A firm that hires out robots to universities and training courses needs a two-legged walking robot for work on walking control: a torso on two legs with point feet, without arms. Hirers load their own controllers, so it falls often, on hard, dry indoor floors. After a fall to the side it should go back to work once cheap outer parts are changed with hand tools. One person lifts it out of its case, and packs are changed without tools.

Hirers fix instruments on top, in two level T-slots of size 6 for M4 or M5 nuts, 140 mm apart, and need 24 V, USB and Ethernet. The firm's depth camera, 90 x 25 x 25 mm with two M3 threads 45 mm apart in its back, must see the floor ahead of the feet. A button on the robot and a radio stop must both cut the drives' power (ISO 13850, category 0). The firm's chargers serve 46.8 V lithium packs.

The maker has a machine shop and an assembly bench, with outside suppliers for castings, forgings, composites, mouldings, prints, sheet metal, gears, circuit boards, heat treatment and finishing.

| Target | Value |
|---|---|
| Volume | 100 a year |
| Payload on top | 10 kg |
| Mass with pack | at most 25 kg |
| Size standing, height x width x depth | at most 950 x 450 x 400 mm |
| Crouch and rise with payload, on both feet | at least 200 mm |
| Joint speed under load | at least 12 rad/s |
| Drive supply | 46.8 V nominal, 1000 W |
| Mixed lab use per pack | 2 h |
| Works cost | at most 12,000 dollars |

---

## What standing, stepping and crouching ask

1. **Load.** At the brief's limits the legs carry 25 + 10 = 35 kg, or 343 N. The robot stands with its knees bent backward, the thigh leaning 23° and the shank 32°, so that it can step at once in any direction.

2. **Links of 300 mm.** The foot then lies 300 x sin 32° = 159 mm ahead of the knee. Standing on two feet takes 172 N x 0.159 m = 27 N m at each knee, and a step on one foot takes 55 N m. Links of 350 mm would fit the height, but standing would take 32 N m, more than the drive chosen below can hold all day.

3. **Three axes a leg: hip roll, hip pitch, knee.** A yaw axis at each hip would turn the torso directly, but it makes eight drives instead of six. A point foot can pivot on the floor, so the cost limit decides for six.

## One drive, six times

4. **Ratio 12.5.** The same motor, gears and bearings serve every axis, which gives 600 sets a year and one set of spares; only covers, finish and the cable clamp's threads differ. A frameless motor, 85 x 23 mm, gives 2.4 N m all day. Through 12.5:1, less 3 % loss, that is 29 N m, with an 80 N m peak. A ratio of 9 would hold only 21 N m. A ratio of 25 would turn at 6.7 rad/s, since the motor reaches about 1600 rpm under load.

5. **One planetary stage.** Sun 12, three planets 63 and ring 138 give 1 + 138/12 = 12.5. The sun floats on a hexagon, so the three planets centre it and share the load. One crossed roller bearing, 60 x 76 x 8, carries each output. The knee's is loaded most: its push rod (see 6) pulls with 5.3 kN, 23 mm beside the bearing's middle, which counts as 5.3 x (1 + 2 x 23/68) = 8.9 kN, against 11.7 kN.

## A light knee inside a narrow hip

6. **The knee drive sits at the hip.** At the knee, the motor alone (655 g) would add 0.655 x 0.3² = 0.059 kg m² to every swing. A belt would do, but it needs tensioning and a guard. I choose a 40 mm crank, a push rod inside the thigh and an equal lever on the shank. The rod's worst load is with the leg nearly straight: 80/(0.04 x sin 158°) = 5.3 kN. Its 11 x 10 mm section buckles at π² x 71,000 x 917/300² = 7.1 kN.

7. **Width.** The pitch drive lies inboard of the thigh and the knee drive outboard. Each drive is 69.5 mm long, and the robot is 395 mm wide. Knee drives 28 mm longer would break the 450 mm limit, so a short drive with a single gear stage pays here too.

8. **Links.** Hip brackets, thigh halves, cranks, rods and shanks are milled from 7075. Forging or casting dies would be spread over only 100 to 200 pieces a year. The thigh is split along its length, so that crank and rod can be laid in.

## Falling on hard floors

9. **The frame carries, the shell covers.** A milled pelvis holds both roll drives. A 5 mm floor plate, two ribs and two braces take the payload from the T-slot rails down to it. A load-bearing shell would be lighter, but a crack would then put the robot out of use.

10. **Knee guards.** In a side fall the centre of mass, near the hip axes, drops from about 563 to 197 mm: 22 x 9.81 x 0.366 = 79 J. The hollow aluminium guard on each knee drive touches first and crushes. Four screws release it from outside.

11. **Stops.** Metal stops lie just past the roll range (22° in, 80° out) and behind the pitch range. The crank meets a bridge 5° before the knee is straight.

## Power that may vanish at any moment

12. **Supply.** Thirteen cells in series give 46.8 V and 4.5 Ah. One joint at peak torque and 12 rad/s takes 80 x 12 = 960 W, so the controller shares out the 1000 W. A 2.2 ohm resistor takes braking energy.

13. **Stop.** Button and radio relay open one contactor, while the computer runs on. There are no brakes: the legs fold. So that 32 kg don't drop on a hand or foot, each driver board shorts its motor's windings as the rail goes dead: a capacitor keeps its lower transistors on, and the legs sink. How fast they do, and what current a stop at full speed drives through the windings, has to be tested. The robot can still topple, so a catch line must be on while anyone works within reach. The printed side bars may be cracked from a fall, so the line hooks into two 4 mm plates under the rails, each with an ear outside the shell. Hung no slacker than it stretches in the catch, it pulls with at most four times the weight, 4 x 343 = 1372 N. One ear alone then sees 250 MPa, half of what 7075 bears, and its two M4 screws 3.0 kN each.

14. **Cables.** One 5 mm cable runs to each roll drive, and one to each pitch drive and on to the knee drive. Each moving loop is held at both ends. No cable runs below the hip drives.

## How it is made

- Drive housings and covers: 6061, turned and milled. Gears: hobbed or broached; sun and planets case-hardened.
- Floor, ribs and braces: laser-cut plate. Catch plates: milled from 7075. Tray, hood and camera bracket: laser-cut and bent sheet.
- Front and rear shells: moulded PC-ABS, 2.5 mm thick, drafted from the seam. With tools they are estimated at 460 dollars a pair, against 710 printed.
- Camera pod, side bars, battery case, caps and cable guides: printed PA12, which needs no tools.
- Feet: rubber moulded round an aluminium core.
- Bought: motors, bearings, cells, computer, camera, plugs, switches.

## Assembly and service

1. Build and test the six drives.
2. Screw the roll drives into the pelvis; add camera, pod, hip brackets and pitch drives.
3. Fit the inner thigh halves. On the bench, join shank, rod, crank and knee drive to the outer halves, then close the thighs.
4. Build the frame with its boards, screw it to the pelvis and lay the cables.
5. Fit hood, catch plates, rails, shells, rear panel and side bars. Slide in the pack, which latches by hand.

Once its plug is out, and on a roll drive the cap is off, a drive's cover and board come off on the robot with four screws from the back. For a pitch drive the leg is first rolled out, since the 42 mm between the two drives is too little to draw the 55 mm screws.

## Check against the brief

- **Volume:** 100 a year suits these processes.
- **Payload 10 kg:** met with both feet down and for single steps. Missed for continuous stepping on knees this bent, which point feet need even to stay in place: at 32 kg in all, 50 N m for half the time is 35 N m effective, against 29. With payload it must walk straighter: a shank lean of 22° takes 314 x 0.3 x sin 22° = 35 N m, or 25 effective, but leaves less leg to stretch in a step; the motors' heat on such a walk is to be tested.
- **Mass:** met by estimate, near 22 kg against 25, though 20 kg was the design figure; still to be weighed.
- **Lift by one person:** not shown. The side bars are the grips; their strength has to be worked out, the lift from the case assessed to ISO 11228-1, and a cracked bar changed first.
- **Size:** met, 843 x 395 x about 357 mm.
- **Crouch:** 255 mm in reach, at 49 N m a knee, which the drive gives only briefly; balance on two points is to be tested. On one foot that depth would need 97 N m, which the drive lacks.
- **Joint speed:** 1600/12.5 rpm is 13.4 rad/s; to be tested.
- **Supply:** met at the nominal 46.8 V, where 1000 W takes 21 A, and with the 12 V and 24 V supplies full (1000 + 48 + 101)/46.8 = 25 A, under the 30 A fuse; how long a nearly empty pack holds that is to be tested.
- **Two hours:** to be tested. The pack's 211 Wh allow 105 W on average, and bent knees draw current even at rest. The computer may take 40 W of that, and a fully loaded 24 V outlet 101 W, which leaves nothing for walking. The average load must be summed; above 105 W the pack needs more cells.
- **Side fall:** missed by estimate, and still to be tested. A guard is estimated to take 65 J, less than the 79 J above; floor and side bars must take the rest. With payload it is worse: 10 x 9.81 x 0.646 = 63 J more, even with its centre no higher than the rails. Before release the guards must become deeper, for which the width limit leaves 27 mm a side if the shell's arches over the rolled-out legs rise too; their size has to be worked out and tested for a fall from stretched legs, which hold the hips 67 mm higher: 142 + 314 x 0.067 = 163 J, and 1 J more for each centimetre that the payload's centre lies above the rails.
- **Stop:** both means cut the drives; assessment to ISO 13850 is still to be done.
- **T-slots, 24 V, USB, Ethernet, tool-free pack:** met, with size 6 slots 2 x 70 = 140 mm apart, a 4.2 A outlet and both sockets in the rear panel, and two latches squeezed by hand.
- **Chargers:** the pack's 46.8 V suits them; whether they fit its blade connector must be asked of the firm.
- **Camera:** its axis meets the floor 0.47 m ahead of the feet; the view is to be tested.
- **Cost:** not costed; parts and work must be priced against 12,000 dollars before release. One drive for six axes, no yaw axis, milled links, printed small parts and moulded shells serve it.

Weak spots that stay open:

- In the deepest crouch, peak roll torque puts 324 N sideways on the foot. One knee bearing then carries 324 x 313/10.5 = 9.7 kN, and with its half of the rod's 4 kN up to 11.7 kN, of a static 13.4.
- Gear flanks see an estimated 1190 MPa in a loaded step; their life is to be tested.
- The knee's rod slot is open to dirt; it needs a flexible cover, which isn't drawn yet.
- With one leg upright, the other's foot meets it at about 15° of inward roll, inside the joint's range. Hirers load their own controllers, so the bus board, which passes on the commands to both legs, works out the gap between them from the six joint angles and brakes them before it closes. Its program stays the maker's, and is to be tested at full joint speed. Once the drives are cut, the feet can still meet; what that blow does to the legs has to be worked out.

The model doesn't have the deeper guards and higher shell arches yet.

design.py (build123d, millimetres) builds the pieces and their assembly, and ends with product, the parts list, where each made piece names the folder of its shop programs. Its other words: bodies: what moves as one, the first standing still; joins: how the copies of a body hold; joints: a tree, each at 0 in the pose drawn; loops: pins that close a linkage; couples: gears, screws, belts and cables; cables: drawn only; order: each copy with the way it comes from, and how far; show: about six seconds of the product at work; carries: the load of its use; yearly: how many are made in a year; spec: the ratings, loads, sizes and flows of such a product; drives: what moves each axis; tools: tool points with their payload; balances: it walks, flies, swims or balances. Part 1 of 5:

FILE: design.py
"""Point-foot biped: a torso on two legs, each with hip roll, hip pitch and knee, and the same planetary drive at all six axes."""

import math
from bisect import bisect
from collections import defaultdict
from functools import cache
from itertools import accumulate

from build123d import *


def sin(a):
    return math.sin(math.radians(a))


def cos(a):
    return math.cos(math.radians(a))


def polar(r, a, about=(0, 0)):
    return (about[0] + r * cos(a), about[1] + r * sin(a))


def circle(d, count, first=0):
    """Places on a bolt circle."""
    return [polar(d / 2, first + k * 360 / count) for k in range(count)]


def turned(points, angle):
    return [polar(math.hypot(*p), math.degrees(math.atan2(p[1], p[0])) + angle) for p in points]


def both(points):
    """The places, and their mirror images across x = 0."""
    return [(s * p[0], *p[1:]) for p in points for s in (1, -1)]


# ---- Skeleton. The robot faces -y; its left leg is at +x. h is the height above the hip axes, w the distance outward from a leg's plane.
HIP_X = 105
LINK = 300  # hip to knee, and knee to the ball's centre
THIGH_LEAN, SHANK_LEAN = 23, 32  # the thigh leans back, the shank forward
BALL_R, BALL_W = 32, -5
KNEE_Y, KNEE_Z = LINK * sin(THIGH_LEAN), BALL_R + LINK * cos(SHANK_LEAN)
HIP_Z = KNEE_Z + LINK * cos(THIGH_LEAN)
ROLL_IN, ROLL_OUT = 22, 80
THIGH_FORWARD, THIGH_BACK = 28, 110  # from hanging straight down
FOLD_LEAST, FOLD_MOST, FOLD_STOP, STRETCH_STOP = 10, 138, 145, 5  # from a straight leg; the shank lies on the thigh, and the crank meets its stop, well short of dead centre
FOLD = THIGH_LEAN + SHANK_LEAN

# ---- Shop sizes
PITCH = {2: 0.4, 2.5: 0.45, 3: 0.5, 4: 0.7, 5: 0.8, 6: 1}
CLEAR = {2.5: 2.9, 3: 3.4, 4: 4.5, 5: 5.5, 6: 6.6}
HEAD = {2.5: 4.5, 3: 5.5, 4: 7, 5: 8.5, 6: 10}  # ISO 4762
SINK = {2.5: 5, 3: 6, 4: 7.5, 5: 9.5}  # counterbores
KEY = {2.5: 2, 3: 2.5, 4: 3, 5: 4, 6: 5}
WASHER = (5.3, 10, 1)  # ISO 7089 M5
LEAD = 0.5  # lead-in chamfers
PLAY = 0.04  # off a spigot's diameter
PILOT_PLAY, RING_PLAY = 0.1, 0.06  # off the two that centre the motor housing and its cover; off the ring gear's, which the floating sun takes up
TIGHT = 0.03  # on a pressed pin's diameter, or off the bore for a bought one
SNUG = 0.02  # off a dowel's seat and off the knee and rod pins; half of it off a ball bearing's seat
FIND = 0.06  # on a link's holes for the three planet pins

# ---- Drive: its axis is z, the mounting face z = 0, the output toward +z
DRUM_D, FLANGE_D, NOSE_D, LIP_D = 100, 105, 83, 70
BACK_Z, JOINT_Z, RIM_Z, FLANGE_Z, RING_Z, STEP_Z, OUT_Z = -61, -47, -17.5, -11, -9, -4, 8.5  # cover, motor housing, shield's rim, ring gear's flange and gear housing are one stack
BOLT_PCD, BOLT_FIRST, TIE_SEAT = 93, 22.5, 5  # the tie screws come from the back, so that cover and board come off on the robot
MOUNT_HOLES, TIE_HOLES, SHIELD_HOLES = circle(BOLT_PCD, 8, BOLT_FIRST), circle(BOLT_PCD, 4, 45), circle(BOLT_PCD, 4)
MOUNT_GRIP = 4  # of the link, under each mounting screw's head
MODULE, SUN_TEETH, PLANET_TEETH, RING_TEETH, SHIFT, BACKLASH = 0.6, 12, 63, 138, 0.5, 0.04
SUN_ADDENDUM, CASE_DEPTH = 0.9, 0.2 * MODULE  # the sun's tips are cut back, so that they keep a land; the teeth keep a tough core
RATIO = 1 + RING_TEETH / SUN_TEETH
PIN_PCD, PIN_D, PIN_L = MODULE * (SUN_TEETH + PLANET_TEETH), 8, 30
OUT_PCD, OUT_BOSS_D, OUT_GRIP, OUT_SINK = 28, 66, 3.5, 2  # the threads begin under the carrier's face, so that it stays flat
OUT_PINS, OUT_HOLES = circle(PIN_PCD, 3), circle(OUT_PCD, 6, 30)
GEAR_Z, GEAR_W, PLANET_HUB_D, PLANET_HUB, PLANET_HOLES, PLANET_HOLE_D = -14.2, 10, 15, 0.2, circle(24.5, 6), 7
RING_D, CLAMP_THREAD, CLAMP_NOTCHES, CLAMP_NOTCH_D = 87, (77, 0.75), circle(LIP_D - 1, 4), 4
CROSSED = (60, 76, 8)  # crossed roller bearing CRBS 608 V: bore, outside, width
CROSSED_Z, CROSSED_TOP = -2, -2 + CROSSED[2]  # neither ring is pressed: a ring nut clamps each against a shoulder
CARRIER_Z, CARRIER_RIM_D, CARRIER_THREAD, CARRIER_THREAD_END = -3.9, 65, (CROSSED[0], 0.75), CROSSED_TOP - 0.8  # the link seats flat on the carrier's face, at OUT_Z
CARRIER_NUT_D, CARRIER_NUT_TOP, CARRIER_NOTCHES = 66, OUT_Z - 0.2, circle(LIP_D - 2, 4)
PLANET_NEEDLE, KNEE_NEEDLE, ROD_BUSH = (8, 12, 10), (12, 16, 10), (10, 12, 10)  # HK0810, HN1210, and a wrapped bush to ISO 3547
ROTOR_BEARING, ROTOR_SPACER = (12, 21, 5), (12.1, 14)  # 6801
WAVE, WAVE_ROOM, WAVE_PRESS = (17.8, 20.6, 0.25), 0.8, 0.2  # the rear bearing slides in its seat, and a wave washer preloads the pair
SHIELD_Z, SHIELD_T, SHIELD_BOSS_D, BEARING_Z = -14.5, 3, 27, (-21, -31)
SHIELD_SPIGOT_Z, SHIELD_RELIEF, SHIELD_WEB, SHIELD_SINK = -20.3, (62, 83), 1.5, 3  # the relief, from and to diameter, takes the end winding
STATOR_D, STATOR_BORE, STACK, STACK_Z, WINDING, WINDING_RIM, AIR_GAP, ROTOR_BORE, OVERHANG = 85, 63, 23, -45.3, 5.5, 2.2, 0.6, 51, 2
STATOR_KEY, STATOR_KEY_AT, KEY_ROOM = (4, 10), (0, -STATOR_D / 2), 0.1  # a round key, half in the stack and half in the housing, clocks the stator and takes its torque
MOTOR_NM, PEAK_NM = 2.4, 80  # rated at the motor; peak at the joint
HUB_D, HUB_Z, HUB_ROOM_D, HUB_RIM_D, HUB_HOLES, HUB_HOLE_D = 10, (-43, -32), 46, 56, circle(30, 6, 30), 12
SHAFT_END_Z, COLLAR_D, SHAFT_BORE, NUT_D, NUT_PITCH, NUT_H, NUT_RUN_OUT = -47.2, 14.5, 3, 8, 0.75, 4, 1.5
KEY_W, KEY_L, KEY_DEPTH = 3, 10, 1.8  # DIN 6885 A
SUN_SHANK_D, SUN_SHANK_Z, SUN_BORE = 6.2, -30, 2.5
SUN_HEX, SUN_HEX_L, SUN_ROOM_D = 5.5, 6, 6.5  # the sun floats: a hexagon on its tail drives it, and the three planets centre it
SUN_FLATS, SOCKET_FLATS = SUN_HEX - PLAY, SUN_HEX + PLAY  # the broach is a little over size, and the tail as much under
CHIP_ROOM = 1.6  # the socket's pilot hole goes so much deeper than the broach, and takes its chips
MAGNET_Z, DOT, ENCODER_ROD = -50.5, (6, 2), (2, 55)  # a solid disc, 1 from the die of its reader, an AS5047D: 62 mT
HOLDER_D, HOLDER_CUP, HOLDER_FLOOR, HOLDER_STEM, HOLDER_ROOM = 7.5, (6.1, 1.5), 0.6, (3.6, 4), (4.2, 4.2)  # diameters and lengths; the room is in the rotor shaft's end
TRACK, TRACK_Z, READ_R = (19, 47, 2), -51.1, 13.5  # the rotor's code disc lies 0.4 over its reader, an iC-MU150
COVER_FLOOR, KNEE_FLOOR, COVER_WALL, COVER_FLAT, COVER_BOSS_R, KNEE_ROOM_D = 2, 3.5, 2.5, 46, 4, 82
PILOT_D, PILOT_Z, COVER_DOWEL, COVER_DOWEL_AT = 88, -51.5, (3, 12), (-BOLT_PCD / 2, 0)  # pilot and dowel take hold before the motor's pins meet their sockets
BOARD_T, DRIVER_Z, DRIVER_D, DRIVER_TAB, DRIVER_HOLES = 1.6, -54, 80, (46, 20), circle(58, 3, 60)
LAND_R, LAND_WIDE, LAND_ARC, LAND_Z, GAP_PAD = 28, 10, (60, 180), -56, (8, 9, 1.2)  # under the transistors; pad: width, degrees short of the land's ends, thickness
# The stator's pins and their sockets: where they lie on the board, the pin's diameter, the board's hole
PHASE_R, PHASE_ANGLES = 35, (203, 240, 277)
MOTOR_PINS = {"Phase socket": ([polar(PHASE_R, a) for a in PHASE_ANGLES], 2, 3), "Sensor socket": ([polar(36.5, a) for a in (174, 180)], 1, 1.9)}
PIN_TIP_Z, PIN_SOCKET = -56, (4.4, 0.6)  # a socket's length under its collar, and the collar's height
CAP_HOLES, HOOK_R, HOOK_ANGLES, HOOK, HOOK_SLOT = circle(34, 3), 20, (60, 180, 300), (6, 1, 0.8), 5  # hook: width, thickness, barb
SOCKET, SOCKET_X = (12, 16, 4.6), 34  # keyed, two power and two CAN poles
SOCKET_Z, WINDOW = DRIVER_Z - SOCKET[2] / 2, (17, 5.2)
PLUG_NECK, PLUG_L, PLUG_HEAD, LATCH_BUTTON = 4.3, 14, 8, 4  # the head is moulded round the cable's sheath
HIP_PLUG, HIP_PLUG_Z, HIP_CABLE_R, HIP_CABLE_Y = 7, -50, 53.8, 3.2  # the pitch and knee drives' plugs are angled: the head's thickness, and where the cables leave along the drum
SADDLE_Z, SADDLE_T, SADDLE_ARC, SADDLE_SCREWS, SADDLE_GRIP, SQUEEZE = (-38, -28), 7, 17, (-11.5, 11.5), 3, 0.4  # a saddle squeezes both sheaths on the drum
CAP_T, GUARD_H, GUARD_D, GUARD_TOP_D = 6, 6.5, 80, 42
GUARD_RING, GUARD_CROWN, GUARD_WINDOW = (66, 2.2), 2.3, 32  # ring: bore and thickness
GUARD_HOLES = both(circle(73, 2, 55))  # on either leg the screws' tips pass between the phase sockets

# ---- Legs: x runs down the link, y to the rear, z is w
PITCH_W, KNEE_W = -23, 25  # the drives' mounting faces
ROLL_OUT_Y = -77
ROLL_Y = ROLL_OUT_Y - OUT_Z
KNEE_DIP = 20  # the knee drive's socket looks so far below the rear, so that its plug stays behind the rear rib with the leg out and back
ROLL_SOCKET, PITCH_SOCKET, KNEE_SOCKET = 60, 225, 90 - THIGH_LEAN - KNEE_DIP  # where the sockets point: up from inboard; from the link's x
BRACKET_W, BRACKET_Y, BRACKET_RELIEF_D, BRACKET_HORN = (-36, -17), (-73.5, -67), 107, 44  # the horns beside the relief end blunt, so far ahead of the pitch axis
BRACKET_RIB_W, BRACKET_RIB_X, BRACKET_RIB_Y = -14.5, 22, -25  # two ribs carry the ring in a fall; the driver passes between them
FINGER_R, FINGER_LEAN, FINGER_TIP, STOP_R, STOP_ARC, STOP_H, STOP_SPARE = 57, 15, 5, (51, 56), 22, 7, 2  # a finger on the bracket meets two lugs on the pelvis just past the roll range
TOOTH_R, TOOTH_TIP, LEDGE_LEAN = 57, 5, 12  # a tooth on the bracket's ring meets the inner thigh's ledge just past the rear end of the pitch range
HUB_R, HUB_ROOM_R, EAR_R, EAR, CHEEK_R, THIGH_WALL, BOSS_R = 55, 51.5, 56.5, 5, 20, 3.5, 4.5
TOP_EAR, REAR_EAR, FRONT_EAR = 180 - THIGH_LEAN, 92, 235
THIGH_FRONT, THIGH_REAR = [(110, -113, -100), (225, -213, -200)], (215, -3.5, 60)  # arcs of the side outline
THIGH_ROWS = [  # x, front, rear, inner side, outer side
    (-66, -85, 90, -30, 25), (20, -85, 90, -30, 25), (48, -56, 76, -29, 23), (71, -30, 66, -27, 20.5), (99, -18.5, 63, -25, 19), (128, -16, 62, -22.5, 18),
    (163, -16, 61, -20.5, 17), (196, -16.5, 61, -21.5, 17.5), (226, -20, 62, -23.5, 18), (255, -30, 64, -26, 19), (270, -42, 60, -27.5, 20), (286, -52, 54, -32, 25), (326, -52, 52, -32, 25)]
THIGH_FULL = (3.3, 2.4)  # how full the outer and the inner side are
SPLIT_W, SHELF_W, CHEEK_W, FORK_W, FORK_X, SPACER_W = -6, (-13.5, 22), (-29.5, 22.5), (-14.5, 13.5), 247, -18
ROOM_W, CRANK_ROOM_W, DEEP_Y = (-10, 10.5), 17, (2, 42)
DEEP_POCKETS = [(58, 101, -20, 15.5), (104, 150, -16.5, 14), (153, 200, -16, 14), (203, 243, -17.5, 14.5)]  # from, to, inner and outer floor
LEDGE_R, LEDGE_X = 54, 37
THIGH_SCREWS, TOP_SINK_W = [(64, -19), (152, -8), (240, -8.5), (100, 51.5), (205, 51.5)], 12.5  # the first one's thread is open to the outer side
EAR_SCREWS = [polar(EAR_R, TOP_EAR), polar(EAR_R, REAR_EAR)]
THIGH_DOWELS, DOWEL, DOWEL_HOLE, DOWEL_SLOT, SCREW_SEAT_W = [polar(EAR_R, FRONT_EAR), (196, -8)], (5, 12), 4.5, 0.4, -9.5  # the second dowel finds a short slot
CRANK, LEVER_LEAN, EYE_R, ROD_T, ROD_WIDE, CRANK_W, CRANK_R = 40, 12, 10.5, 10, 11, (5.5, 15.5), 28.5
CLEVIS_W, CLEVIS_ARC, WEB_Y, BRIDGE_END = -9.5, 33, 11.5, 250  # the crank's second cheek, and the bridge in the thigh that stops it
CRANK_ANGLE = 180 - FOLD - LEVER_LEAN
ROD_PIN, ROD_PIN_HEAD, ROD_PIN_W = (ROD_BUSH[0] - SNUG, 21.5), (14, 1.5), (12, -11)  # under its head: at the crank, at the shank
KNEE_PIN_D, KNEE_PIN_HEAD, KNEE_PIN_FLATS, KNEE_THREAD, KNEE_WASHER, KNEE_SINK = 12, (18, 3), 15, (6, 12), (17, 3), 6.5
KNEE_SPACER_D, SPACER_SEAT, SPACER_STEP, END_PLAY = 32, 1.5, (24, 3), 0.1
HEAD_W, HEAD_R, SLOT_W, SLOT_FLOOR, SLOT_END, CHEEK_ROOM = (-12.5, 12), 19.5, 5.75, 9.5, 22, 22
BALL_CUT = 11.5  # the shank ends so far above the ball's centre
SHANK_END = LINK * cos(SHANK_LEAN) - BALL_CUT
BELL_R, FOOT_Y = math.sqrt(BALL_R**2 - BALL_CUT**2), -LINK * sin(SHANK_LEAN)
SHANK_ROWS = [  # level sections: depth under the knee, front, rear, inner side, outer side, how full
    (-48, -52, 66, -20, 19, 5), (0, -52, 56, -20, 19, 5), (22, -52, 28, -19, 18, 4), (36, -55, 9, -16.5, 15.5, 3.6), (52, -60, -6, -15.5, 14.5, 3.4), (72, -69, -22, -14, 13.5, 3.2),
    (100, -85, -43, -12.5, 13, 3), (122, -99, -59, -14.5, 13.5, 3), (140, -111, -72, -18, 14.5, 3), (158, -122, -85, -21.5, 16, 3), (176, -134, -97, -22.5, 15.5, 3),
    (194, -145, -110, -22.5, 14.5, 3), (210, -156, -121, -22, 13, 2.8), (221, -166, -125, -23.5, 14.5, 2.5), (231, -176, -127.5, -28, 18, 2.2),
    (SHANK_END, FOOT_Y - BELL_R, FOOT_Y + BELL_R, BALL_W - BELL_R, BALL_W + BELL_R, 2)]
SHANK_POCKET, SHANK_POCKET_WIDE, SHANK_POCKET_W = [(72, 1), (232, -4)], 17, 7  # in the inner side
CORE_R, SPIGOT, SPIGOT_FLAT, SET_SCREW, SET_H = 25, (14, 14), 6, (6, 16), 7.5
TREAD_TILT, TREAD_RINGS, TREAD_SIDE, GROOVE = 15, (11.5, 4, -4, -12, -19, -25), 16, 1.2
GUIDE_W, GUIDE_SEAT_W, GUIDE_R, GUIDE_ARC, GUIDE_EYE, GUIDE_TIE, LEG_CABLE_D = 38, 32, (53, 60.5), (8, 36), 4.8, (27, 4.5, 2), 5  # the eye is sprung onto the sheath; the tie's slot: w, length, width
LEAD_W, LEAD_ARC = 56.5, 19  # from the eye the knee drive's cable lies round the drum at this w, where it passes under the frame; each of its two bends takes so many degrees

# ---- Torso: x, y and h
SEAM_Y, SHELL_H, SHELL_WALL, SHELL_FULL, BACK_Y, SEAM_GAP, DRAFT = -55, 144, 2.5, 3.2, 85, 0.4, 0.7
SHUT_LEAN, SHUT_L = 3, 45  # near the seam, where the skin hardly slopes, the edges of the rail slots and the arch lean so that the mould can shut there
BACK_ROUND, POST_ROUND = 1.5, 1.2  # inside, where the flat back meets the skin (one wall more outside) and the screw posts
SHELL_ROWS = [  # h, half width, depth ahead of the seam, depth behind it
    (29, 54, 97, 112), (45, 80, 116, 136), (66, 103, 130, 154), (80, 115, 136, 162), (96, 124, 141, 168), (114, 127.5, 144, 172), (144, 130, 146, 175), (177, 128.5, 144, 173),
    (196, 126, 141, 169), (213, 121.5, 136, 163), (231, 112, 127, 152), (247, 99.5, 115, 136), (257, 88, 104, 121), (264, 76, 92, 105), (270, 58, 73, 82), (273.5, 39, 51, 56), (275, 16, 22, 24)]
VISOR = [(0, 104), (23, 104.2), (45, 105.2), (68, 109.5), (83.5, 117), (93.5, 130.5), (99.5, 149.5), (101.5, 172), (97.5, 186), (85, 193.5), (68, 198.5), (45, 200.7), (23, 201.3), (0, 201.5)]
VISOR_T, VISOR_GAP, VISOR_LEDGE = 2, 0.4, 6
SCOOP_DEEP, SCOOP = 57, ([(49, 10), (56, 31), (78, 52), (93, 62), (107, 73), (124, 94)], [(47, 22), (54, 47), (68, 64), (88, 76), (102, 85), (121, 103)])  # a cheek's edge at the pelvis, and so far ahead
VENT_Y, VENT_H, GRILLE_H, GRILLE_PITCH, GRILLE_SLOTS = (-130, -111), (85, 118), (223, 234), 7, 13
ARCH_Y, ARCH_H = -75, 104  # room for the knee drive when the leg rolls out, and for the thigh as far back as its stop
PELVIS_Y, PELVIS_WALL, SLEEVE_R, SLEEVE_BORE, FLOOR_H, PELVIS_X, PELVIS_LOW = (-118, ROLL_OUT_Y + 2.5), 4, 56.5, 105.5, 82, 115, -23
SHOULDER, FOOT_LUG, PELVIS_HOLES = (129.5, 66), (86, 109, -61), [(55, 27), (54, -23.5)]
SHOULDER_GROOVES, SHOULDER_GROOVE, NECK_X, NECK_STEP = (121, 124.5), (2, 6, 1.5), 86, 2  # groove: width, length, depth
FLOOR_T, FLOOR_X, FLOOR_Y, FLOOR_SCREWS = 5, 66, (-123, 78), both([(71, -104), (71, -83), (96, -85)])
FLOOR_STEP, FLOOR_TAIL = (56, 11), 52  # behind the rear rib the floor steps in, for the knee drive's plug, and narrows on, for a thigh at its rear stop
RIB_T, RIB_Y, POST_X, HORN_X, BEAM_H, ARM_X, ARM_H, RIB_TOP = 8, (-115, 5), (54, 66), (62, 78), (149, 169), (84, 110), (131, 187), 242.5
BRACE_TOP, BRACE_FEET_Y, BRACE_SCREWS_H, BRACE_WINDOW = 147, (-100, -76, -14), (116, 140), (-94, -68, 106, 134, 6)
BRAKE, BRAKE_AT, BRAKE_HOLES, BRAKE_FOOT, BRAKE_LUG = (49, 14, 16), (-38, 128), (39.7, 21.4), 2.5, 10  # the brake resistor, in the usual 50 W case
FRONT_LUGS, REAR_LUGS, INSERT_L = both([(103, 138), (103, 180)]), both([(89, 138), (89, 180)]), 6
HOOD_T, HOOD_SKIRT, HOOD_Y = 2, 44, (-123, 13)
RAIL_X, RAIL, RAIL_L, RAIL_SLOT, RAIL_FLOOR, RAIL_PORT, BEAM = 70, (20, 12), 150, (6.2, 12), 5.6, (6.8, 5, 4), 20  # slot for M4 and M5 slot nuts of the 20 series
CATCH_T, CATCH_EYE, CATCH_ROOT = 4, (24, 14, 9), 31  # ear for the catch line: its distance from the rail's middle, radius and hole; half its width at the rail
BAR_H, BAR_T, BAR_X, BAR_LEG, BAR_RECESS = 159, 26, 175, 22, (135.5, 10.5, 16.5)
POD_X, POD_SIDE, POD_R, POD_WALL, POD_SLOT = 54, [(-152, 25.5), (-172, 15), (-172, -6), (-145, -23.5)], 6, 2.5, (86, 22)
POD_VENT_X, POD_VENT_Y, POD_VENT_WIDE = 32, (-151, -137), 11
POD_EAR_R, POD_EAR_T, CAMERA, CAMERA_SCREWS, CAMERA_T = 3, 2, (90, 25, 25), 45, 3
BRACKET_SCREWS, IMU, IMU_SCREWS, IMU_H = both([(14, -13)]), (36, 24, 11), 29, 45
TRAY_T, TRAY_X, TRAY_Y, TRAY_NOTCH, TRAY_SCREWS = 3, 59, (-119, 50), (47, 12), both([(20, RIB_Y[0]), (20, RIB_Y[1])])  # the notch is for the Ethernet plug
LUG_X, LUG_Y, LUG_WIDE, LUG_TOP, LUG_BEND = -27, 56, 18, 219, 4  # a lug of the tray holds the panel's socket behind the rear window
PANEL_SOCKET, PANEL_SOCKET_H, PANEL_SOCKET_SCREWS, PANEL_MOUTH, PANEL_PLUG = (9, 16, 16), 200, 27, 6, 8  # its body, and how far that stands out of the lug
COMPUTER, COMPUTER_Y, COMPUTER_HOLES, PORT_AXIS, STANDOFF = 102, -55, (95, 90), 7, 8  # its ports face left, where the plugs have room under the hood's skirt
COMPUTER_PORTS = {"panel": (-30, "USB plug"), "bus": (-12, "USB plug"), "net": (8, "Ethernet plug"), "camera": (28, "USB plug")}
PLUGS = {"USB plug": ((12, 4.5, 12), (16, 8, 28)), "Ethernet plug": ((11.7, 8, 12), (14, 13, 25)), "Camera plug": ((2.5, 8.3, 6.5), (10, 12, 11))}  # nose and grip: USB A, RJ45, angled USB C
BUS, BUS_AT, BUS_HOLES, RECEIVER, RECEIVER_AT = (76, 38), (-17, 30), (68, 30), (22, 36, 9), (33, 30)
POWER, POWER_H, POWER_HOLES = (-66, 66, -42, 58), 134, (120, 58)
BATTERY, BATTERY_Y, CASE_WALL, LID_T, LATCH_Y, LATCH_H, BARB, LATCH_SPARE = (107, 61), (-119, 88), 2.5, 2.5, (46, 98), 18, 2, 0.4
LATCH_ROOM, LATCH_SLIT, POCKET_WALL, LID_LEDGE = 6, 1.2, 2, 2  # each latch arm bends into a pocket that is closed toward the cells
GAUGE, GAUGE_BEZEL, GAUGE_H, GAUGE_TONGUE = (36, 10, 10), 2, 132, (0.8, 0.6)  # tongue: thickness and barb
CELL, CELL_Y, LID_SCREWS = (21.5, 71), -12, both([(47, -112), (47, 36)])
PANEL, PANEL_H, PANEL_T, PANEL_SCREWS = (160, 64), 185, 2, both([(75, 27), (75, -27)])
PORT_DEEP, LAMP_H, LAMP_Y = 26, 199, -187.2
PORTS = {"Stop button": (54, 0, 16), "Power button": (-32, 12.5, 16), "Outlet": (-32, -12.5, 12), "Ethernet socket": (-57, -12.5, 20), "USB socket": (-57, 12.5, 20)}  # x, h, thread
COUPLERS = {"Ethernet socket": "Ethernet plug", "USB socket": "USB plug"}  # these take a plug inside too
BLADE, BLADE_H, KNIFE, BLADE_SPARE = (24, 10, 14), 106, (1, 6, 12), 1.5  # the battery's connector: pack half, height, one blade, and the gap between the halves when the pack is home
LEG_HOLE, CAMERA_HOLE, CAMERA_PORT_X, ROOF_H, CLIP_Y = (33, 60), (-16, 8), -37.5, 74, -86
GROMMET, GROMMET_T, GROMMET_F = (20, 15, 25), 3, 2  # hole, bore and flange; the plugs pass the bare hole, and the slit grommet goes round the leads
CABLE_HOLES = [*both([LEG_HOLE]), CAMERA_HOLE]
CLIP_W, CLIP_T, CLIP_HOLE, CLIP_REACH, CLIP_END = 10, 1.2, 4.4, 10.5, 15.5
CLIP_SCREWS, CLIP_LEGS = both([(LEG_HOLE[0] - CLIP_REACH, CLIP_Y)]), 2 * CLIP_T + 0.2
POWER_JACKS = {"right roll": (-46, -30), "right leg": (-26, -30), "left leg": (26, -30), "left roll": (46, -30), "brake": (-48, -14),
               "stop": (-48, 52), "fan": (-37, 52), "bus": (-17, 52), "receiver": (3, 52), "button": (17, 52), "computer": (33, 52), "outlet": (48, 52)}
BUS_JACKS = {"power": (-16, -14), "usb": (9, -14), "lamp": (22, -14), "inertial": (-16, 14), "receiver": (18, 14)}
JACK_H = 7
SOCKET_PINS, SOCKET_PIN_D, BLADE_PINS, LEG_PEGS, PEG_D, FUSE_PEG = [(SOCKET_X + 3, y) for y in (5.2, -5.2)], 2.2, both([(6, BLADE_H - POWER_H)]), (3.18, 8.02), 3, (8, -14, 2.4)
LEG_JACKS = ("left roll", "left leg", "right leg", "right roll")


# ---- Sketches and features that many pieces use
FLIP = Rot(180, 0, 0)


def outline(*discs):
    """A flat shape, counter-clockwise like a belt round discs (x, y, r); r < 0 is a hollow, and (x, y) a corner."""
    discs = [(*d, 0)[:3] for d in discs]
    runs = []
    for (x0, y0, r0), (x1, y1, r1) in zip(discs, discs[1:] + discs[:1]):
        way = math.degrees(math.atan2(y1 - y0, x1 - x0) - math.asin((r1 - r0) / math.hypot(x1 - x0, y1 - y0)))
        runs.append((polar(r0, way - 90, (x0, y0)), polar(r1, way - 90, (x1, y1)), way))
    with BuildSketch() as shape:
        with BuildLine():
            for (_, come, before), (start, end, way), (x, y, r) in zip(runs[-1:] + runs, runs, discs):
                turn = (way - before) % 360 if r > 0 else -((before - way) % 360)
                if math.dist(come, start) > 1e-6:
                    ThreePointArc(come, polar(r, before - 90 + turn / 2, (x, y)), start)
                Line(start, end)
        make_face()
    return shape.sketch


def rounded(*corners, r=0):
    """A polygon of corners (x, y) or (x, y, radius), counter-clockwise."""
    discs = []
    for before, p, after in zip(corners[-1:] + corners, corners, corners[1:] + corners[:1]):
        a, b = ((Vector(q[:2]) - Vector(p[:2])).normalized() for q in (before, after))
        radius = (*p, r)[2]
        centre = Vector(p[:2]) + (a + b).normalized() * (radius / sin(a.get_angle(b) / 2))
        discs.append((centre.X, centre.Y, math.copysign(radius, b.cross(a).Z)))
    return outline(*discs)


def mirrored(half):
    """The corners of a symmetric outline from those of its right half, which run upward."""
    return [*half, *((-p[0], *p[1:]) for p in reversed(half))]


def chamfered(corners):
    """Corners (r, z) or (r, z, chamfer) as plain points."""
    points = []
    for before, p, after in zip(corners[-1:] + corners, corners, corners[1:] + corners[:1]):
        cut = [Vector(p[:2]) + (Vector(q[:2]) - Vector(p[:2])).normalized() * p[2] for q in (before, after)] if len(p) > 2 else [Vector(p)]
        points += [(v.X, v.Y) for v in cut]
    return points


def half_section(*corners):
    """The half section of a turned piece, to be revolved about z."""
    with BuildSketch(Plane.XZ) as section:
        Polygon(*chamfered(corners), align=None)
    return section.sketch


def ring_section(bore, outside, z0, z1, edge=0.0):
    return half_section(*[(r / 2, z, edge) if edge and r else (r / 2, z) for r, z in ((bore, z0), (outside, z0), (outside, z1), (bore, z1))])


def level(z):
    return Plane.XY.offset(z)


def facing(y):
    """The plane across y on which a sketch reads x and h; it looks forward."""
    return Plane.XZ.offset(-y)


def across(x):
    """The plane across x on which a sketch reads y and h."""
    return Plane.YZ.offset(x)


def slab(sketch, z0, z1, mode=Mode.ADD, on=Plane.XY):
    """Extrudes a sketch between two heights over a plane."""
    extrude(on.offset(z0) * sketch, z1 - z0, dir=on.z_dir, mode=mode)


def disc(d, at=(0, 0)):
    with BuildSketch() as shape:
        with Locations(at):
            Circle(d / 2)
    return shape.sketch


def oblong(x0, x1, y0, y1, r=0):
    return rounded((x0, y0), (x1, y0), (x1, y1), (x0, y1), r=r)


def stadium(a, b, wide):
    return outline((*a, wide / 2), (*b, wide / 2))


def wedge(first, last, size=200):
    """All that lies between two directions, less than half a turn apart."""
    return rounded((0, 0), polar(size, first), polar(size, (first + last) / 2), polar(size, last))


def mouths(points, z, up=1):
    """Places for holes that go down from height z, or up from it."""
    return [Location((*p, z), (0 if up > 0 else 180, 0, 0)) for p in points]


class Bore(BasePartObject):
    """A stepped hole down from its place: (diameter, depth), ..., with a lead-in."""

    def __init__(self, *steps, lead=0):
        corners, top = [(0, 0)], 0
        for d, depth in steps:
            corners += [(d / 2 + lead, 0), (d / 2, -lead)] if lead and not top else [(d / 2, -top)]
            corners.append((d / 2, -depth))
            top = depth
        face = Face(Wire.make_polygon([(r, 0, z) for r, z in (*corners, (0, -top))]))
        super().__init__(Solid.revolve(face, 360, Axis.Z), mode=Mode.SUBTRACT)


def tapped(d, depth):
    """The steps of a blind tapped hole: the thread, and the drill three pitches deeper."""
    return (d, depth), (d - PITCH[d], depth + 3 * PITCH[d])


def tooth_corners(teeth, shift, thinner, over, under):
    """One flank of an involute tooth from root to tip, as (radius, degrees off the tooth's middle)."""
    pitch, involute = MODULE * teeth / 2, lambda a: math.tan(a) - a
    base, root, tip = pitch * cos(20), pitch - MODULE * (under - shift), pitch + MODULE * (over + shift)
    half = (MODULE * (math.pi / 2 + 2 * shift * sin(20) / cos(20)) - thinner) / (2 * pitch) + involute(math.radians(20))
    start = max(root, base)
    return [(r, math.degrees(half - involute(math.acos(min(base / r, 1))))) for r in sorted({root, start, (start + tip) / 2, tip})]


def gear(teeth, shift, addendum=1.0):
    flank = tooth_corners(teeth, shift, BACKLASH, addendum, 1.25)
    with BuildSketch() as shape:
        with BuildLine():
            for k in range(teeth):
                up, down, after = ([polar(r, (k + step) * 360 / teeth + side * a) for r, a in flank] for step, side in ((0, -1), (0, 1), (1, -1)))
                for side in (up, down):
                    ThreePointArc(*side[-3:])
                    if len(side) > 3:
                        Line(*side[:2])
                Line(up[-1], down[-1])
                Line(down[0], after[0])
        make_face()
    return shape.sketch


def ring_teeth():
    """The corners of the ring gear's opening."""
    root, _, tip = tooth_corners(RING_TEETH, -SHIFT, -BACKLASH - 0.02, 1.25, 1)
    return [polar(r, k * 360 / RING_TEETH + side * a) for k in range(RING_TEETH) for (r, a), side in ((root, -1), (tip, -1), (tip, 1), (root, 1))]


def section(x, y0, y1, z0, z1, mid, upper, lower, warp):
    """A closed curve across X: y0 to y1 wide at height mid, z0 to z1 high. upper, lower: 2 an ellipse, 3 full, 6 nearly square."""
    points = []
    for way, high, power in ((1, z1 - mid, upper), (-1, z0 - mid, lower)):
        fine = [Vector(x, (y0 + y1) / 2 + way * (y1 - y0) / 2 * math.copysign(abs(cos(t / 4)) ** (2 / power), cos(t / 4)), mid + high * abs(sin(t / 4)) ** (2 / power)) for t in range(721)]
        run = [0, *accumulate((b - a).length for a, b in zip(fine, fine[1:]))]
        for s in (run[-1] * k / 16 for k in range(16)):
            i = bisect(run, s) - 1
            points.append(warp(fine[i] + (fine[i + 1] - fine[i]) * ((s - run[i]) / (run[i + 1] - run[i]))))
    return Wire([Edge.make_spline(points[24:] + points[:24], periodic=True, parameters=list(range(33)))])


def flowing(rows, count, at=Plane.XY, warp=lambda p: p):
    """A smooth solid along X through rows of sections, which are first spaced evenly on curves that never overshoot them."""
    steps = [math.hypot(b[0] - a[0], max(abs(v - u) for u, v in zip(a[1:5], b[1:5]))) for a, b in zip(rows, rows[1:])]
    rates = [[(v - u) / h for u, v in zip(a, b)] for a, b, h in zip(rows, rows[1:], steps)]
    slopes = [rates[0], *([2 * p * q / (p + q) if p * q > 0 else 0 for p, q in zip(a, b)] for a, b in zip(rates, rates[1:])), rates[-1]]
    wires = []
    for i in range(count):
        s, k = i * sum(steps) / (count - 1), 0
        while k < len(steps) - 1 and s > steps[k]:
            s, k = s - steps[k], k + 1
        t, h = s / steps[k], steps[k]
        row = [(1 + 2 * t) * (1 - t) ** 2 * a + t * (1 - t) ** 2 * h * p + t * t * (3 - 2 * t) * b + t * t * (t - 1) * h * q for a, b, p, q in zip(rows[k], rows[k + 1], slopes[k], slopes[k + 1])]
        wires.append(at * section(*row, warp))
    return Solid.make_loft(wires)


def other_hand(piece):
    with BuildPart() as twin:
        add(piece)
        mirror(about=Plane.XY, mode=Mode.REPLACE)
    return twin.part


# ---- Standard parts
def hexagon(flats):
    with BuildSketch() as shape:
        RegularPolygon(flats / 2, 6, major_radius=False)
    return shape.sketch


@cache
def make_screw(standard, d, length):
    with BuildPart() as screw:
        tip = [(0, -length), (d / 2, -length, 0.12 * d)]
        if standard == "ISO4762":
            top = d
            revolve(half_section(*tip, (d / 2, 0), (HEAD[d] / 2, 0), (HEAD[d] / 2, top, 0.1 * d), (0, top)))
        elif standard == "ISO7380":
            top = 0.55 * d
            revolve(half_section(*tip, (d / 2, 0), (0.95 * d, 0), (0.95 * d, 0.1 * d), (0.75 * d, 0.36 * d), (0.42 * d, top), (0, top)))
        elif standard == "ISO10642":
            top = 0
            revolve(half_section(*tip, (d / 2, -0.62 * d), (1.12 * d, 0), (0, 0)))
        elif standard == "ISO4026":
            top = 0
            revolve(half_section(*tip, (d / 2, 0, 0.1 * d), (0, 0)))
        else:
            top = 0.8 * d
            revolve(half_section((0, -length), (0.1 * d, -length), (d / 2, 0.8 * d - length), (d / 2, 0), (0.95 * d, 0), (0.95 * d, top, 0.3 * d), (0, top)))
        slab(hexagon(KEY[d] if standard == "ISO4762" else 0.6 * d), top - 0.4 * d, top, Mode.SUBTRACT)
    return screw.part


@cache
def make_ring(bore, outside, high, edge=0.0):
    """Dowels, spacers, disc magnets and bushes, standing on z = 0."""
    with BuildPart() as ring:
        revolve(ring_section(bore, outside, 0, high, edge))
    return ring.part


@cache
def make_insert(d, length):
    with BuildPart() as insert:
        revolve(ring_section(d, d + 1, -length, 0))
    return insert.part


@cache
def make_nut(d, flats, high):
    with BuildPart() as nut:
        extrude(hexagon(flats), high)
        Cylinder(d / 2, 2 * high, mode=Mode.SUBTRACT)
    return nut.part


def make_grommet():
    hole, bore, flange = GROMMET
    with BuildPart() as grommet:
        with Locations((0, 0, GROMMET_F / 2), (0, 0, -GROMMET_T - GROMMET_F / 2)):
            Cylinder(flange / 2, GROMMET_F)
        fillet(grommet.edges(), 0.4 * GROMMET_F)
        slab(disc(hole), -GROMMET_T, 0)
        slab(disc(bore) + oblong(-0.2, 0.2, -flange, 0), -GROMMET_T - GROMMET_F, GROMMET_F, Mode.SUBTRACT)
    return grommet.part


def make_cable_clip():
    """Its lower leg lies on z = 0; the cable runs along y."""
    middle = (0, CLIP_T + LEG_CABLE_D / 2)
    with BuildPart() as clip:
        with BuildSketch(Plane.XZ):
            add(disc(LEG_CABLE_D + 2 * CLIP_T, middle))
            add(oblong(0, CLIP_END, 0, CLIP_LEGS))
            add(disc(LEG_CABLE_D, middle), mode=Mode.SUBTRACT)
            add(oblong(0, CLIP_END, CLIP_T, CLIP_LEGS - CLIP_T), mode=Mode.SUBTRACT)
        extrude(amount=CLIP_W / 2, both=True)
        slab(disc(CLIP_HOLE, (CLIP_REACH, 0)), 0, CLIP_LEGS, Mode.SUBTRACT)
    return clip.part


def make_standoff():
    with BuildPart() as standoff:
        extrude(hexagon(5.5), STANDOFF)
        slab(disc(3), -4, 0)
        with Locations((0, 0, STANDOFF)):
            Bore((3, 6))
    return standoff.part


@cache
def make_bearing_ring(size, outer):
    """One ring of a sealed ball bearing; the outer one is drawn with its balls and seals."""
    bore, outside, wide = size
    split = bore + 0.32 * (outside - bore)
    with BuildPart() as ring:
        revolve(ring_section(split + 0.1, outside, 0, wide, 0.3) if outer else ring_section(bore, split, 0, wide, 0.2))
    return ring.part


def make_crossed_ring(outer):
    bore, outside, wide = CROSSED
    pitch, roller, middle = (bore + outside) / 4 - 0.5, 2, wide / 2
    with BuildPart() as ring:
        if outer:
            revolve(half_section((pitch + 0.25, 0), (outside / 2, 0, 0.4), (outside / 2, wide, 0.4), (pitch + 0.25, wide), (pitch + 0.25, middle + roller), (pitch + 0.25 + roller, middle), (pitch + 0.25, middle - roller)))
        else:  # the rollers are drawn as one ridge
            revolve(half_section((bore / 2, 0, 0.4), (pitch - 0.25, 0), (pitch - 0.25, middle - roller), (pitch, middle - roller), (pitch + roller, middle), (pitch, middle + roller), (pitch - 0.25, middle + roller), (pitch - 0.25, wide), (bore / 2, wide, 0.4)))
    return ring.part


@cache
def make_needle_bearing(size):
    bore, outside, wide = size
    with BuildPart() as bearing:
        revolve(ring_section(bore + 0.04, outside, 0, wide, 0.4))
    return bearing.part


def make_wave_washer():
    bore, outside, thick = WAVE
    rise = (WAVE_ROOM + WAVE_PRESS - thick) / 2
    rims = [Edge.make_spline([(*polar(d / 2, a), rise * (1 + cos(3 * a))) for a in range(0, 360, 10)], periodic=True) for d in (bore, outside)]
    with BuildPart() as washer:
        extrude(Face.make_surface_from_curves(*rims), thick, dir=(0, 0, 1))
    return washer.part


# ---- The drive
def make_stator():
    """Frameless torque motor 85 x 23: the stack with its key groove, the end windings, and pins for the phases and the winding's thermistor."""
    inner, outer, top = STATOR_BORE / 2 + 1.3, STATOR_D / 2 - WINDING_RIM, STACK_Z + STACK
    with BuildPart() as stator:
        revolve(half_section((STATOR_BORE / 2, STACK_Z), (inner, STACK_Z), (inner, STACK_Z - WINDING, 1.6), (outer, STACK_Z - WINDING, 1.6), (outer, STACK_Z), (STATOR_D / 2, STACK_Z, 0.3),
                             (STATOR_D / 2, top, 0.3), (outer, top), (outer, top + WINDING, 1.6), (inner, top + WINDING, 1.6), (inner, top), (STATOR_BORE / 2, top)))
        with Locations((0, 0, STACK_Z - WINDING), (0, 0, top + WINDING)), PolarLocations((inner + outer) / 2, 18):
            Box(outer - inner + 2, 1, 1.5 * WINDING, mode=Mode.SUBTRACT)  # between the coils
        slab(disc(STATOR_KEY[0] + KEY_ROOM, STATOR_KEY_AT), STACK_Z, top, Mode.SUBTRACT)
        for points, d, _ in MOTOR_PINS.values():
            with Locations(*((x, -y, PIN_TIP_Z) for x, y in points)):
                add(make_ring(0, d, STACK_Z - PIN_TIP_Z, d / 4))
    return stator.part


def make_rotor():
    outside = STATOR_BORE - 2 * AIR_GAP
    with BuildPart() as rotor:
        revolve(ring_section(ROTOR_BORE, outside, STACK_Z - OVERHANG, STACK_Z + STACK + OVERHANG, 0.3))
        with Locations((0, 0, STACK_Z + STACK / 2)), PolarLocations(outside / 2, 20):
            Box(6, 0.5, STACK + 2 * OVERHANG, mode=Mode.SUBTRACT)  # between the magnets
    return rotor.part


def stator_keyway():
    return stadium(STATOR_KEY_AT, (0, STATOR_KEY[0] - STATOR_D / 2), STATOR_KEY[0] + KEY_ROOM)


def make_motor_housing():
    seat, rim, register, pilot = (STATOR_D + 0.05) / 2, STATOR_D / 2 - WINDING_RIM + 1, SHIELD_SPIGOT_Z - 0.3, (PILOT_D - PILOT_PLAY) / 2
    with BuildPart() as housing:
        revolve(half_section((seat, PILOT_Z, LEAD), (pilot, PILOT_Z, LEAD), (pilot, JOINT_Z), (DRUM_D / 2, JOINT_Z), (DRUM_D / 2, RIM_Z), (RING_D / 2, RIM_Z, 0.3), (RING_D / 2, register),
                             (rim, register), (rim, STACK_Z + STACK), (seat, STACK_Z + STACK)))
        with Locations(*mouths(MOUNT_HOLES, RIM_Z)):
            Bore(*tapped(4, 10.5))
        with Locations(*mouths(TIE_HOLES, RIM_Z)):
            Bore((CLEAR[3], RIM_Z - JOINT_Z))
        with Locations(*mouths([COVER_DOWEL_AT], JOINT_Z, -1)):
            Bore((COVER_DOWEL[0] - SNUG, COVER_DOWEL[1] / 2 + 2))
        slab(stator_keyway(), PILOT_Z, STACK_Z + STATOR_KEY[1], Mode.SUBTRACT)
    return housing.part


def saddle_screws(r):
    """Places on the pitch drum, looking outward."""
    return [Plane((*polar(r, a), sum(SADDLE_Z) / 2), z_dir=(*polar(1, a), 0)).location for a in SADDLE_SCREWS]


def make_grey_motor_housing():
    """The pitch drive's: it carries the cable clamp."""
    with BuildPart() as housing:
        add(make_motor_housing())
        with Locations(*saddle_screws(DRUM_D / 2)):
            Bore((3, (DRUM_D - STATOR_D) / 2 + 1))
    return housing.part


CLAMP_CORE_D, CLAMP_THREAD_END = CLAMP_THREAD[0] - 0.8, CROSSED_TOP - 0.6  # the thread goes deeper than the ring, so that the ring stops on the bearing


def gear_housing_section(thread_d=CLAMP_THREAD[0]):
    seat, nose, core, run_out, skirt = CROSSED[1] / 2, (NOSE_D - PLAY) / 2, CLAMP_CORE_D / 2, CLAMP_THREAD_END - 2 * CLAMP_THREAD[1], DRUM_D / 2 + 0.2
    thread = [(thread_d / 2, OUT_Z), (thread_d / 2, CLAMP_THREAD_END), (core, CLAMP_THREAD_END)] if thread_d > CLAMP_CORE_D else [(core, OUT_Z, 0.4)]
    return [(RING_D / 2, RING_Z, 0.3), (skirt, RING_Z), (skirt, FLANGE_Z, 0.3), (FLANGE_D / 2, FLANGE_Z, 0.3), (FLANGE_D / 2, STEP_Z, 0.3), (DRUM_D / 2, STEP_Z), (DRUM_D / 2, 0), (nose, 0), (nose, OUT_Z, LEAD), *thread,
            (core, run_out), (seat, run_out - LEAD), (seat, CROSSED_Z), (LIP_D / 2, CROSSED_Z), (LIP_D / 2, STEP_Z + 0.2), (RING_D / 2, STEP_Z + 0.2)]


def make_gear_housing():
    """The output bearing slides in from the front, into an H7 seat and against a shoulder."""
    with BuildPart() as housing:
        revolve(half_section(*gear_housing_section()))
        for points, d in ((MOUNT_HOLES, CLEAR[4]), (TIE_HOLES, 3), (SHIELD_HOLES, 2.5)):
            with Locations(*mouths(points, 0)):
                Bore((d, -RING_Z))
    return housing.part


RING_R, RING_END = (RING_D - RING_PLAY) / 2, SHIELD_Z + 0.2  # one register centres the ring in the gear housing, the other the shield on the ring
RING_SECTION = [(40, RING_END), (RING_R, RING_END, 0.3), (RING_R, FLANGE_Z), (DRUM_D / 2, FLANGE_Z), (DRUM_D / 2, RING_Z, 0.3), (RING_R, RING_Z), (RING_R, STEP_Z, 0.3), (40, STEP_Z)]


def make_ring_gear():
    with BuildPart() as ring:
        revolve(half_section(*RING_SECTION))
        for points, d in ((MOUNT_HOLES, 4), (TIE_HOLES, 3), (SHIELD_HOLES, 2.5)):
            with Locations(*mouths(points, RING_Z)):
                Bore((CLEAR[d], RING_Z - FLANGE_Z))
        with BuildSketch(level(RING_END)):
            Polygon(*ring_teeth(), align=None)
        extrude(amount=STEP_Z - RING_END, mode=Mode.SUBTRACT)
    return ring.part


def make_clamp_ring():
    """A ring nut in the gear housing's nose: it bears on the output bearing's outer ring alone."""
    with BuildPart() as ring:
        revolve(ring_section(LIP_D, CLAMP_THREAD[0], CROSSED_TOP, OUT_Z))
        with Locations(*mouths(CLAMP_NOTCHES, OUT_Z)):  # for a pin spanner
            Bore((CLAMP_NOTCH_D, OUT_Z - CROSSED_TOP))
    return ring.part


def make_carrier_nut():
    """It clamps the output bearing's inner ring on the carrier, and stays clear of the link."""
    with BuildPart() as nut:
        revolve(ring_section(CARRIER_THREAD[0], CARRIER_NUT_D, CROSSED_TOP, CARRIER_NUT_TOP))
        with Locations(*mouths(CARRIER_NOTCHES, CARRIER_NUT_TOP)):  # for a pin spanner
            Bore((CLAMP_NOTCH_D, CARRIER_NUT_TOP - CROSSED_TOP))
    return nut.part


CARRIER_SEAT_R, PIN_SEAT_D = (CROSSED[0] - PLAY) / 2, PIN_D - TIGHT  # the three pins swell the seat to the bearing's bore
CARRIER_SECTION = [(0, CARRIER_Z), (CARRIER_RIM_D / 2, CARRIER_Z), (CARRIER_RIM_D / 2, CROSSED_Z), (CARRIER_SEAT_R, CROSSED_Z, 0.3), (CARRIER_SEAT_R, OUT_Z, 0.4), (0, OUT_Z)]


def make_carrier():
    with BuildPart() as carrier:
        revolve(half_section(*CARRIER_SECTION))
        with Locations(*mouths(OUT_PINS, OUT_Z)):
            Bore((PIN_SEAT_D, OUT_Z - CARRIER_Z), lead=0.3)
        with Locations(*mouths(OUT_HOLES, OUT_Z)):
            Bore((CLEAR[5], OUT_SINK), (5, OUT_Z - CARRIER_Z))
        with Locations((0, 0, OUT_Z)):
            Bore((ENCODER_ROD[0] + PLAY, OUT_Z - CARRIER_Z))
    return carrier.part


ROD_Z, HOLDER_BORE = MAGNET_Z + DOT[1], ENCODER_ROD[0] + 0.05

HOLDER_Z = ROD_Z - HOLDER_CUP[1], ROD_Z + HOLDER_FLOOR + HOLDER_STEM[1]


def make_magnet_holder():
    """A brass cup on the encoder rod's end."""
    (mouth, end), floor = HOLDER_Z, ROD_Z + HOLDER_FLOOR
    with BuildPart() as holder:
        revolve(half_section((0, mouth), (HOLDER_D / 2, mouth), (HOLDER_D / 2, floor), (HOLDER_STEM[0] / 2, floor), (HOLDER_STEM[0] / 2, end, 0.2), (0, end)))
        with Locations(*mouths([(0, 0)], mouth, -1)):
            Bore(HOLDER_CUP, (HOLDER_BORE, end - mouth), lead=0.2)
    return holder.part


PLANET_BORE = PLANET_NEEDLE[1] - TIGHT / 2  # N6, as the drawn cup asks of a steel bore
PLANET_TIP_R = MODULE * (PLANET_TEETH / 2 + 1 - SHIFT)
SUN_TIP_R = MODULE * (SUN_TEETH / 2 + SUN_ADDENDUM + SHIFT)


def make_planet():
    with BuildPart() as planet:
        extrude(gear(PLANET_TEETH, -SHIFT), GEAR_W)
        slab(disc(PLANET_HUB_D), -PLANET_HUB, GEAR_W + PLANET_HUB)
        with Locations((0, 0, GEAR_W + PLANET_HUB)):
            Bore((PLANET_BORE, GEAR_W + 2 * PLANET_HUB), lead=0.4)
        with Locations(*mouths(PLANET_HOLES, GEAR_W)):
            Bore((PLANET_HOLE_D, GEAR_W))
    return planet.part


SUN_TOP = GEAR_Z + GEAR_W + PLANET_HUB
SUN_SOCKET_Z = SUN_SHANK_Z - 0.2, SUN_SHANK_Z + SUN_HEX_L - 0.2
SOCKET_PILOT_Z = SUN_SOCKET_Z[0] - CHIP_ROOM


def sun_blank():
    """Its nose and the shoulder of its hexagon keep it between the carrier and the mouth of the rotor shaft's socket."""
    shank = SUN_SHANK_D / 2
    with BuildPart() as blank:
        revolve(half_section((0, SUN_SHANK_Z), (shank, SUN_SHANK_Z, LEAD), (shank, SUN_TOP), (0, SUN_TOP)))
        slab(disc(2 * SUN_SHANK_D) - hexagon(SUN_FLATS), SUN_SHANK_Z, SUN_SHANK_Z + SUN_HEX_L, Mode.SUBTRACT)
    return blank.part


def make_sun():
    """Its flanks are hobbed with a crown of 0.005, for the tilt that floating gives it, and drawn straight"""
    with BuildPart() as sun:
        add(sun_blank())
        slab(gear(SUN_TEETH, SHIFT, SUN_ADDENDUM), GEAR_Z, GEAR_Z + GEAR_W)
        with Locations((0, 0, SUN_TOP)):
            Bore((SUN_BORE, SUN_TOP - SUN_SHANK_Z))
    return sun.part


RIB_Z = BEARING_Z[1] + ROTOR_BEARING[2] + WAVE_ROOM


def shield_section():
    (high, low), tight, sliding, spigot = BEARING_Z, (ROTOR_BEARING[1] - SNUG / 2) / 2, (ROTOR_BEARING[1] + SNUG) / 2, (RING_D - PILOT_PLAY) / 2
    return [(sliding, low, LEAD), (SHIELD_BOSS_D / 2, low, LEAD), (SHIELD_BOSS_D / 2, SHIELD_SPIGOT_Z), (spigot, SHIELD_SPIGOT_Z, 0.3), (spigot, RIM_Z), (DRUM_D / 2, RIM_Z), (DRUM_D / 2, FLANGE_Z),
            (RING_D / 2, FLANGE_Z, 0.3), (RING_D / 2, SHIELD_Z), (tight, SHIELD_Z, LEAD), (tight, high), (tight - 1, high), (tight - 1, RIB_Z), (sliding, RIB_Z)]


def make_shield():
    """Carries the rotor's bearings. Four screws of its own hold it on the ring gear, and its spigot centres the motor housing."""
    inner, outer = SHIELD_RELIEF
    with BuildPart() as shield:
        revolve(half_section(*shield_section()))
        slab(disc(outer) - disc(SHIELD_BOSS_D), SHIELD_SPIGOT_Z, SHIELD_Z - SHIELD_T, Mode.SUBTRACT)
        slab(disc(outer) - disc(inner), SHIELD_Z - SHIELD_T, SHIELD_Z - SHIELD_WEB, Mode.SUBTRACT)
        for points, d in ((MOUNT_HOLES, 4), (TIE_HOLES, 3)):
            with Locations(*mouths(points, FLANGE_Z)):
                Bore((CLEAR[d], FLANGE_Z - RIM_Z))
        with Locations(*mouths(SHIELD_HOLES, RIM_Z, -1)):
            Bore((SINK[2.5], SHIELD_SINK), (CLEAR[2.5], FLANGE_Z - RIM_Z))
    return shield.part


COLLAR_Z = BEARING_Z[0] + ROTOR_BEARING[2]
KEY_Z = sum(HUB_Z) / 2


def key_outline():
    return stadium((0, KEY_Z - (KEY_L - KEY_W) / 2), (0, KEY_Z + (KEY_L - KEY_W) / 2), KEY_W)


def rotor_shaft_blank():
    journal, seat, top = ROTOR_BEARING[0] / 2, (HUB_D - 0.02) / 2, COLLAR_Z + 1.2
    with BuildPart() as shaft:
        revolve(half_section((0, SHAFT_END_Z), (NUT_D / 2, SHAFT_END_Z, LEAD), (NUT_D / 2, HUB_Z[0] + NUT_RUN_OUT), (seat, HUB_Z[0] + NUT_RUN_OUT, 0.3), (seat, HUB_Z[1] + 0.3), (journal, HUB_Z[1] + 0.3, 0.3),
                             (journal, COLLAR_Z), (COLLAR_D / 2, COLLAR_Z), (COLLAR_D / 2, top), (0, top)))
        with Locations((0, 0, top)):
            Bore((SUN_ROOM_D, top - SUN_SOCKET_Z[1]), (SUN_HEX, top - SOCKET_PILOT_Z), (SHAFT_BORE, top - SHAFT_END_Z), lead=LEAD)
        with Locations(*mouths([(0, 0)], SHAFT_END_Z, -1)):
            Bore(HOLDER_ROOM)
        slab(key_outline(), HUB_D / 2 - KEY_DEPTH, HUB_D, Mode.SUBTRACT, Plane.YZ)
    return shaft.part


def make_rotor_shaft():
    with BuildPart() as shaft:
        add(rotor_shaft_blank())
        slab(hexagon(SOCKET_FLATS), *SUN_SOCKET_Z, Mode.SUBTRACT)
    return shaft.part


KEYWAY_TOP = HUB_D / 2 + 1.4


def make_rotor_hub():
    seat, room, shoulder, track = (ROTOR_BORE - 0.04) / 2, HUB_ROOM_D / 2, STACK_Z + STACK + OVERHANG, (TRACK[1] + 0.06) / 2
    with BuildPart() as hub:
        revolve(half_section((HUB_D / 2, HUB_Z[0]), (room - 1, HUB_Z[0]), (room - 1, TRACK_Z + TRACK[2]), (track, TRACK_Z + TRACK[2]), (track, MAGNET_Z, 0.3), (seat, MAGNET_Z, LEAD), (seat, shoulder),
                             (HUB_RIM_D / 2, shoulder), (HUB_RIM_D / 2, shoulder + 1.5), (room, shoulder + 1.5), (room, HUB_Z[1]), (HUB_D / 2, HUB_Z[1], 0.3)))
        with Locations(*mouths(HUB_HOLES, HUB_Z[1])):
            Bore((HUB_HOLE_D, HUB_Z[1] - HUB_Z[0]))
        slab(oblong(0, KEYWAY_TOP, -KEY_W / 2, KEY_W / 2), *HUB_Z, Mode.SUBTRACT)
    return hub.part


def cover_room():
    """The pocket in a cover: inside its wall, and round the bosses of the tie screws and the dowel."""
    with BuildSketch() as room:
        Circle(DRUM_D / 2 - COVER_WALL)
        with Locations(*TIE_HOLES, COVER_DOWEL_AT):
            Circle(COVER_BOSS_R, mode=Mode.SUBTRACT)
        fillet(room.vertices().filter_by(lambda v: abs(v.Y) > 1), 3.5)
    return room.sketch


def socket_room():
    """Where a thick wall and floor are cut away for the socket."""
    with BuildSketch() as room:
        Circle(DRUM_D / 2 - COVER_WALL)
        add(oblong(SOCKET_X - 2, DRUM_D, -SOCKET[1] / 2 - 4, SOCKET[1] / 2 + 4), mode=Mode.INTERSECT)
        fillet(room.vertices().filter_by(lambda v: abs(v.Y) > 1), 3.5)
    return room.sketch


def window_outline():
    return oblong(-WINDOW[0] / 2, WINDOW[0] / 2, BACK_Z + COVER_FLOOR, BACK_Z + COVER_FLOOR + WINDOW[1], 2.2)


def make_cover(thick=COVER_FLOOR, room=None):
    """Its land takes the transistors' heat through the gap pad."""
    floor = BACK_Z + thick
    with BuildPart() as cover:
        slab(disc(DRUM_D), BACK_Z, JOINT_Z)
        slab(room or cover_room(), floor, JOINT_Z, Mode.SUBTRACT)
        slab(disc(PILOT_D), PILOT_Z - 0.3, JOINT_Z, Mode.SUBTRACT)
        with BuildSketch(level(floor)):
            SlotArc(Edge.make_circle(LAND_R, start_angle=LAND_ARC[0], end_angle=LAND_ARC[1]), LAND_WIDE)
        extrude(amount=LAND_Z - floor)
        for at in DRIVER_HOLES:
            slab(disc(7, at), floor, DRIVER_Z)
        with Locations(*mouths(DRIVER_HOLES, DRIVER_Z)):
            Bore((3, DRIVER_Z - BACK_Z))
        with Locations(*mouths(TIE_HOLES, BACK_Z, -1)):
            Bore((SINK[3], TIE_SEAT), (CLEAR[3], JOINT_Z - BACK_Z))
        with Locations((*COVER_DOWEL_AT, JOINT_Z)):
            Bore((COVER_DOWEL[0] + 0.1, COVER_DOWEL[1] / 2 + 1))
        slab(window_outline(), DRUM_D / 2 - 5, DRUM_D / 2, Mode.SUBTRACT, Plane.YZ)
    return cover.part


def make_gap_pad():
    wide, short, thick = GAP_PAD
    with BuildPart() as pad:
        with BuildSketch(level(LAND_Z)):
            Circle(LAND_R + wide / 2)
            Circle(LAND_R - wide / 2, mode=Mode.SUBTRACT)
            add(wedge(LAND_ARC[0] + short, LAND_ARC[1] - short), mode=Mode.INTERSECT)
        extrude(amount=thick)
    return pad.part


def hook_slots():
    r = HOOK_R + 0.1 - HOOK_SLOT / 2
    return [stadium(*turned([(r, s * (HOOK[0] + 1) / 2) for s in (1, -1)], a), HOOK_SLOT) for a in HOOK_ANGLES]


def make_roll_cover():
    with BuildPart() as cover:
        add(make_cover())
        for slot in hook_slots():
            slab(slot, BACK_Z, BACK_Z + COVER_FLOOR, Mode.SUBTRACT)
    return cover.part
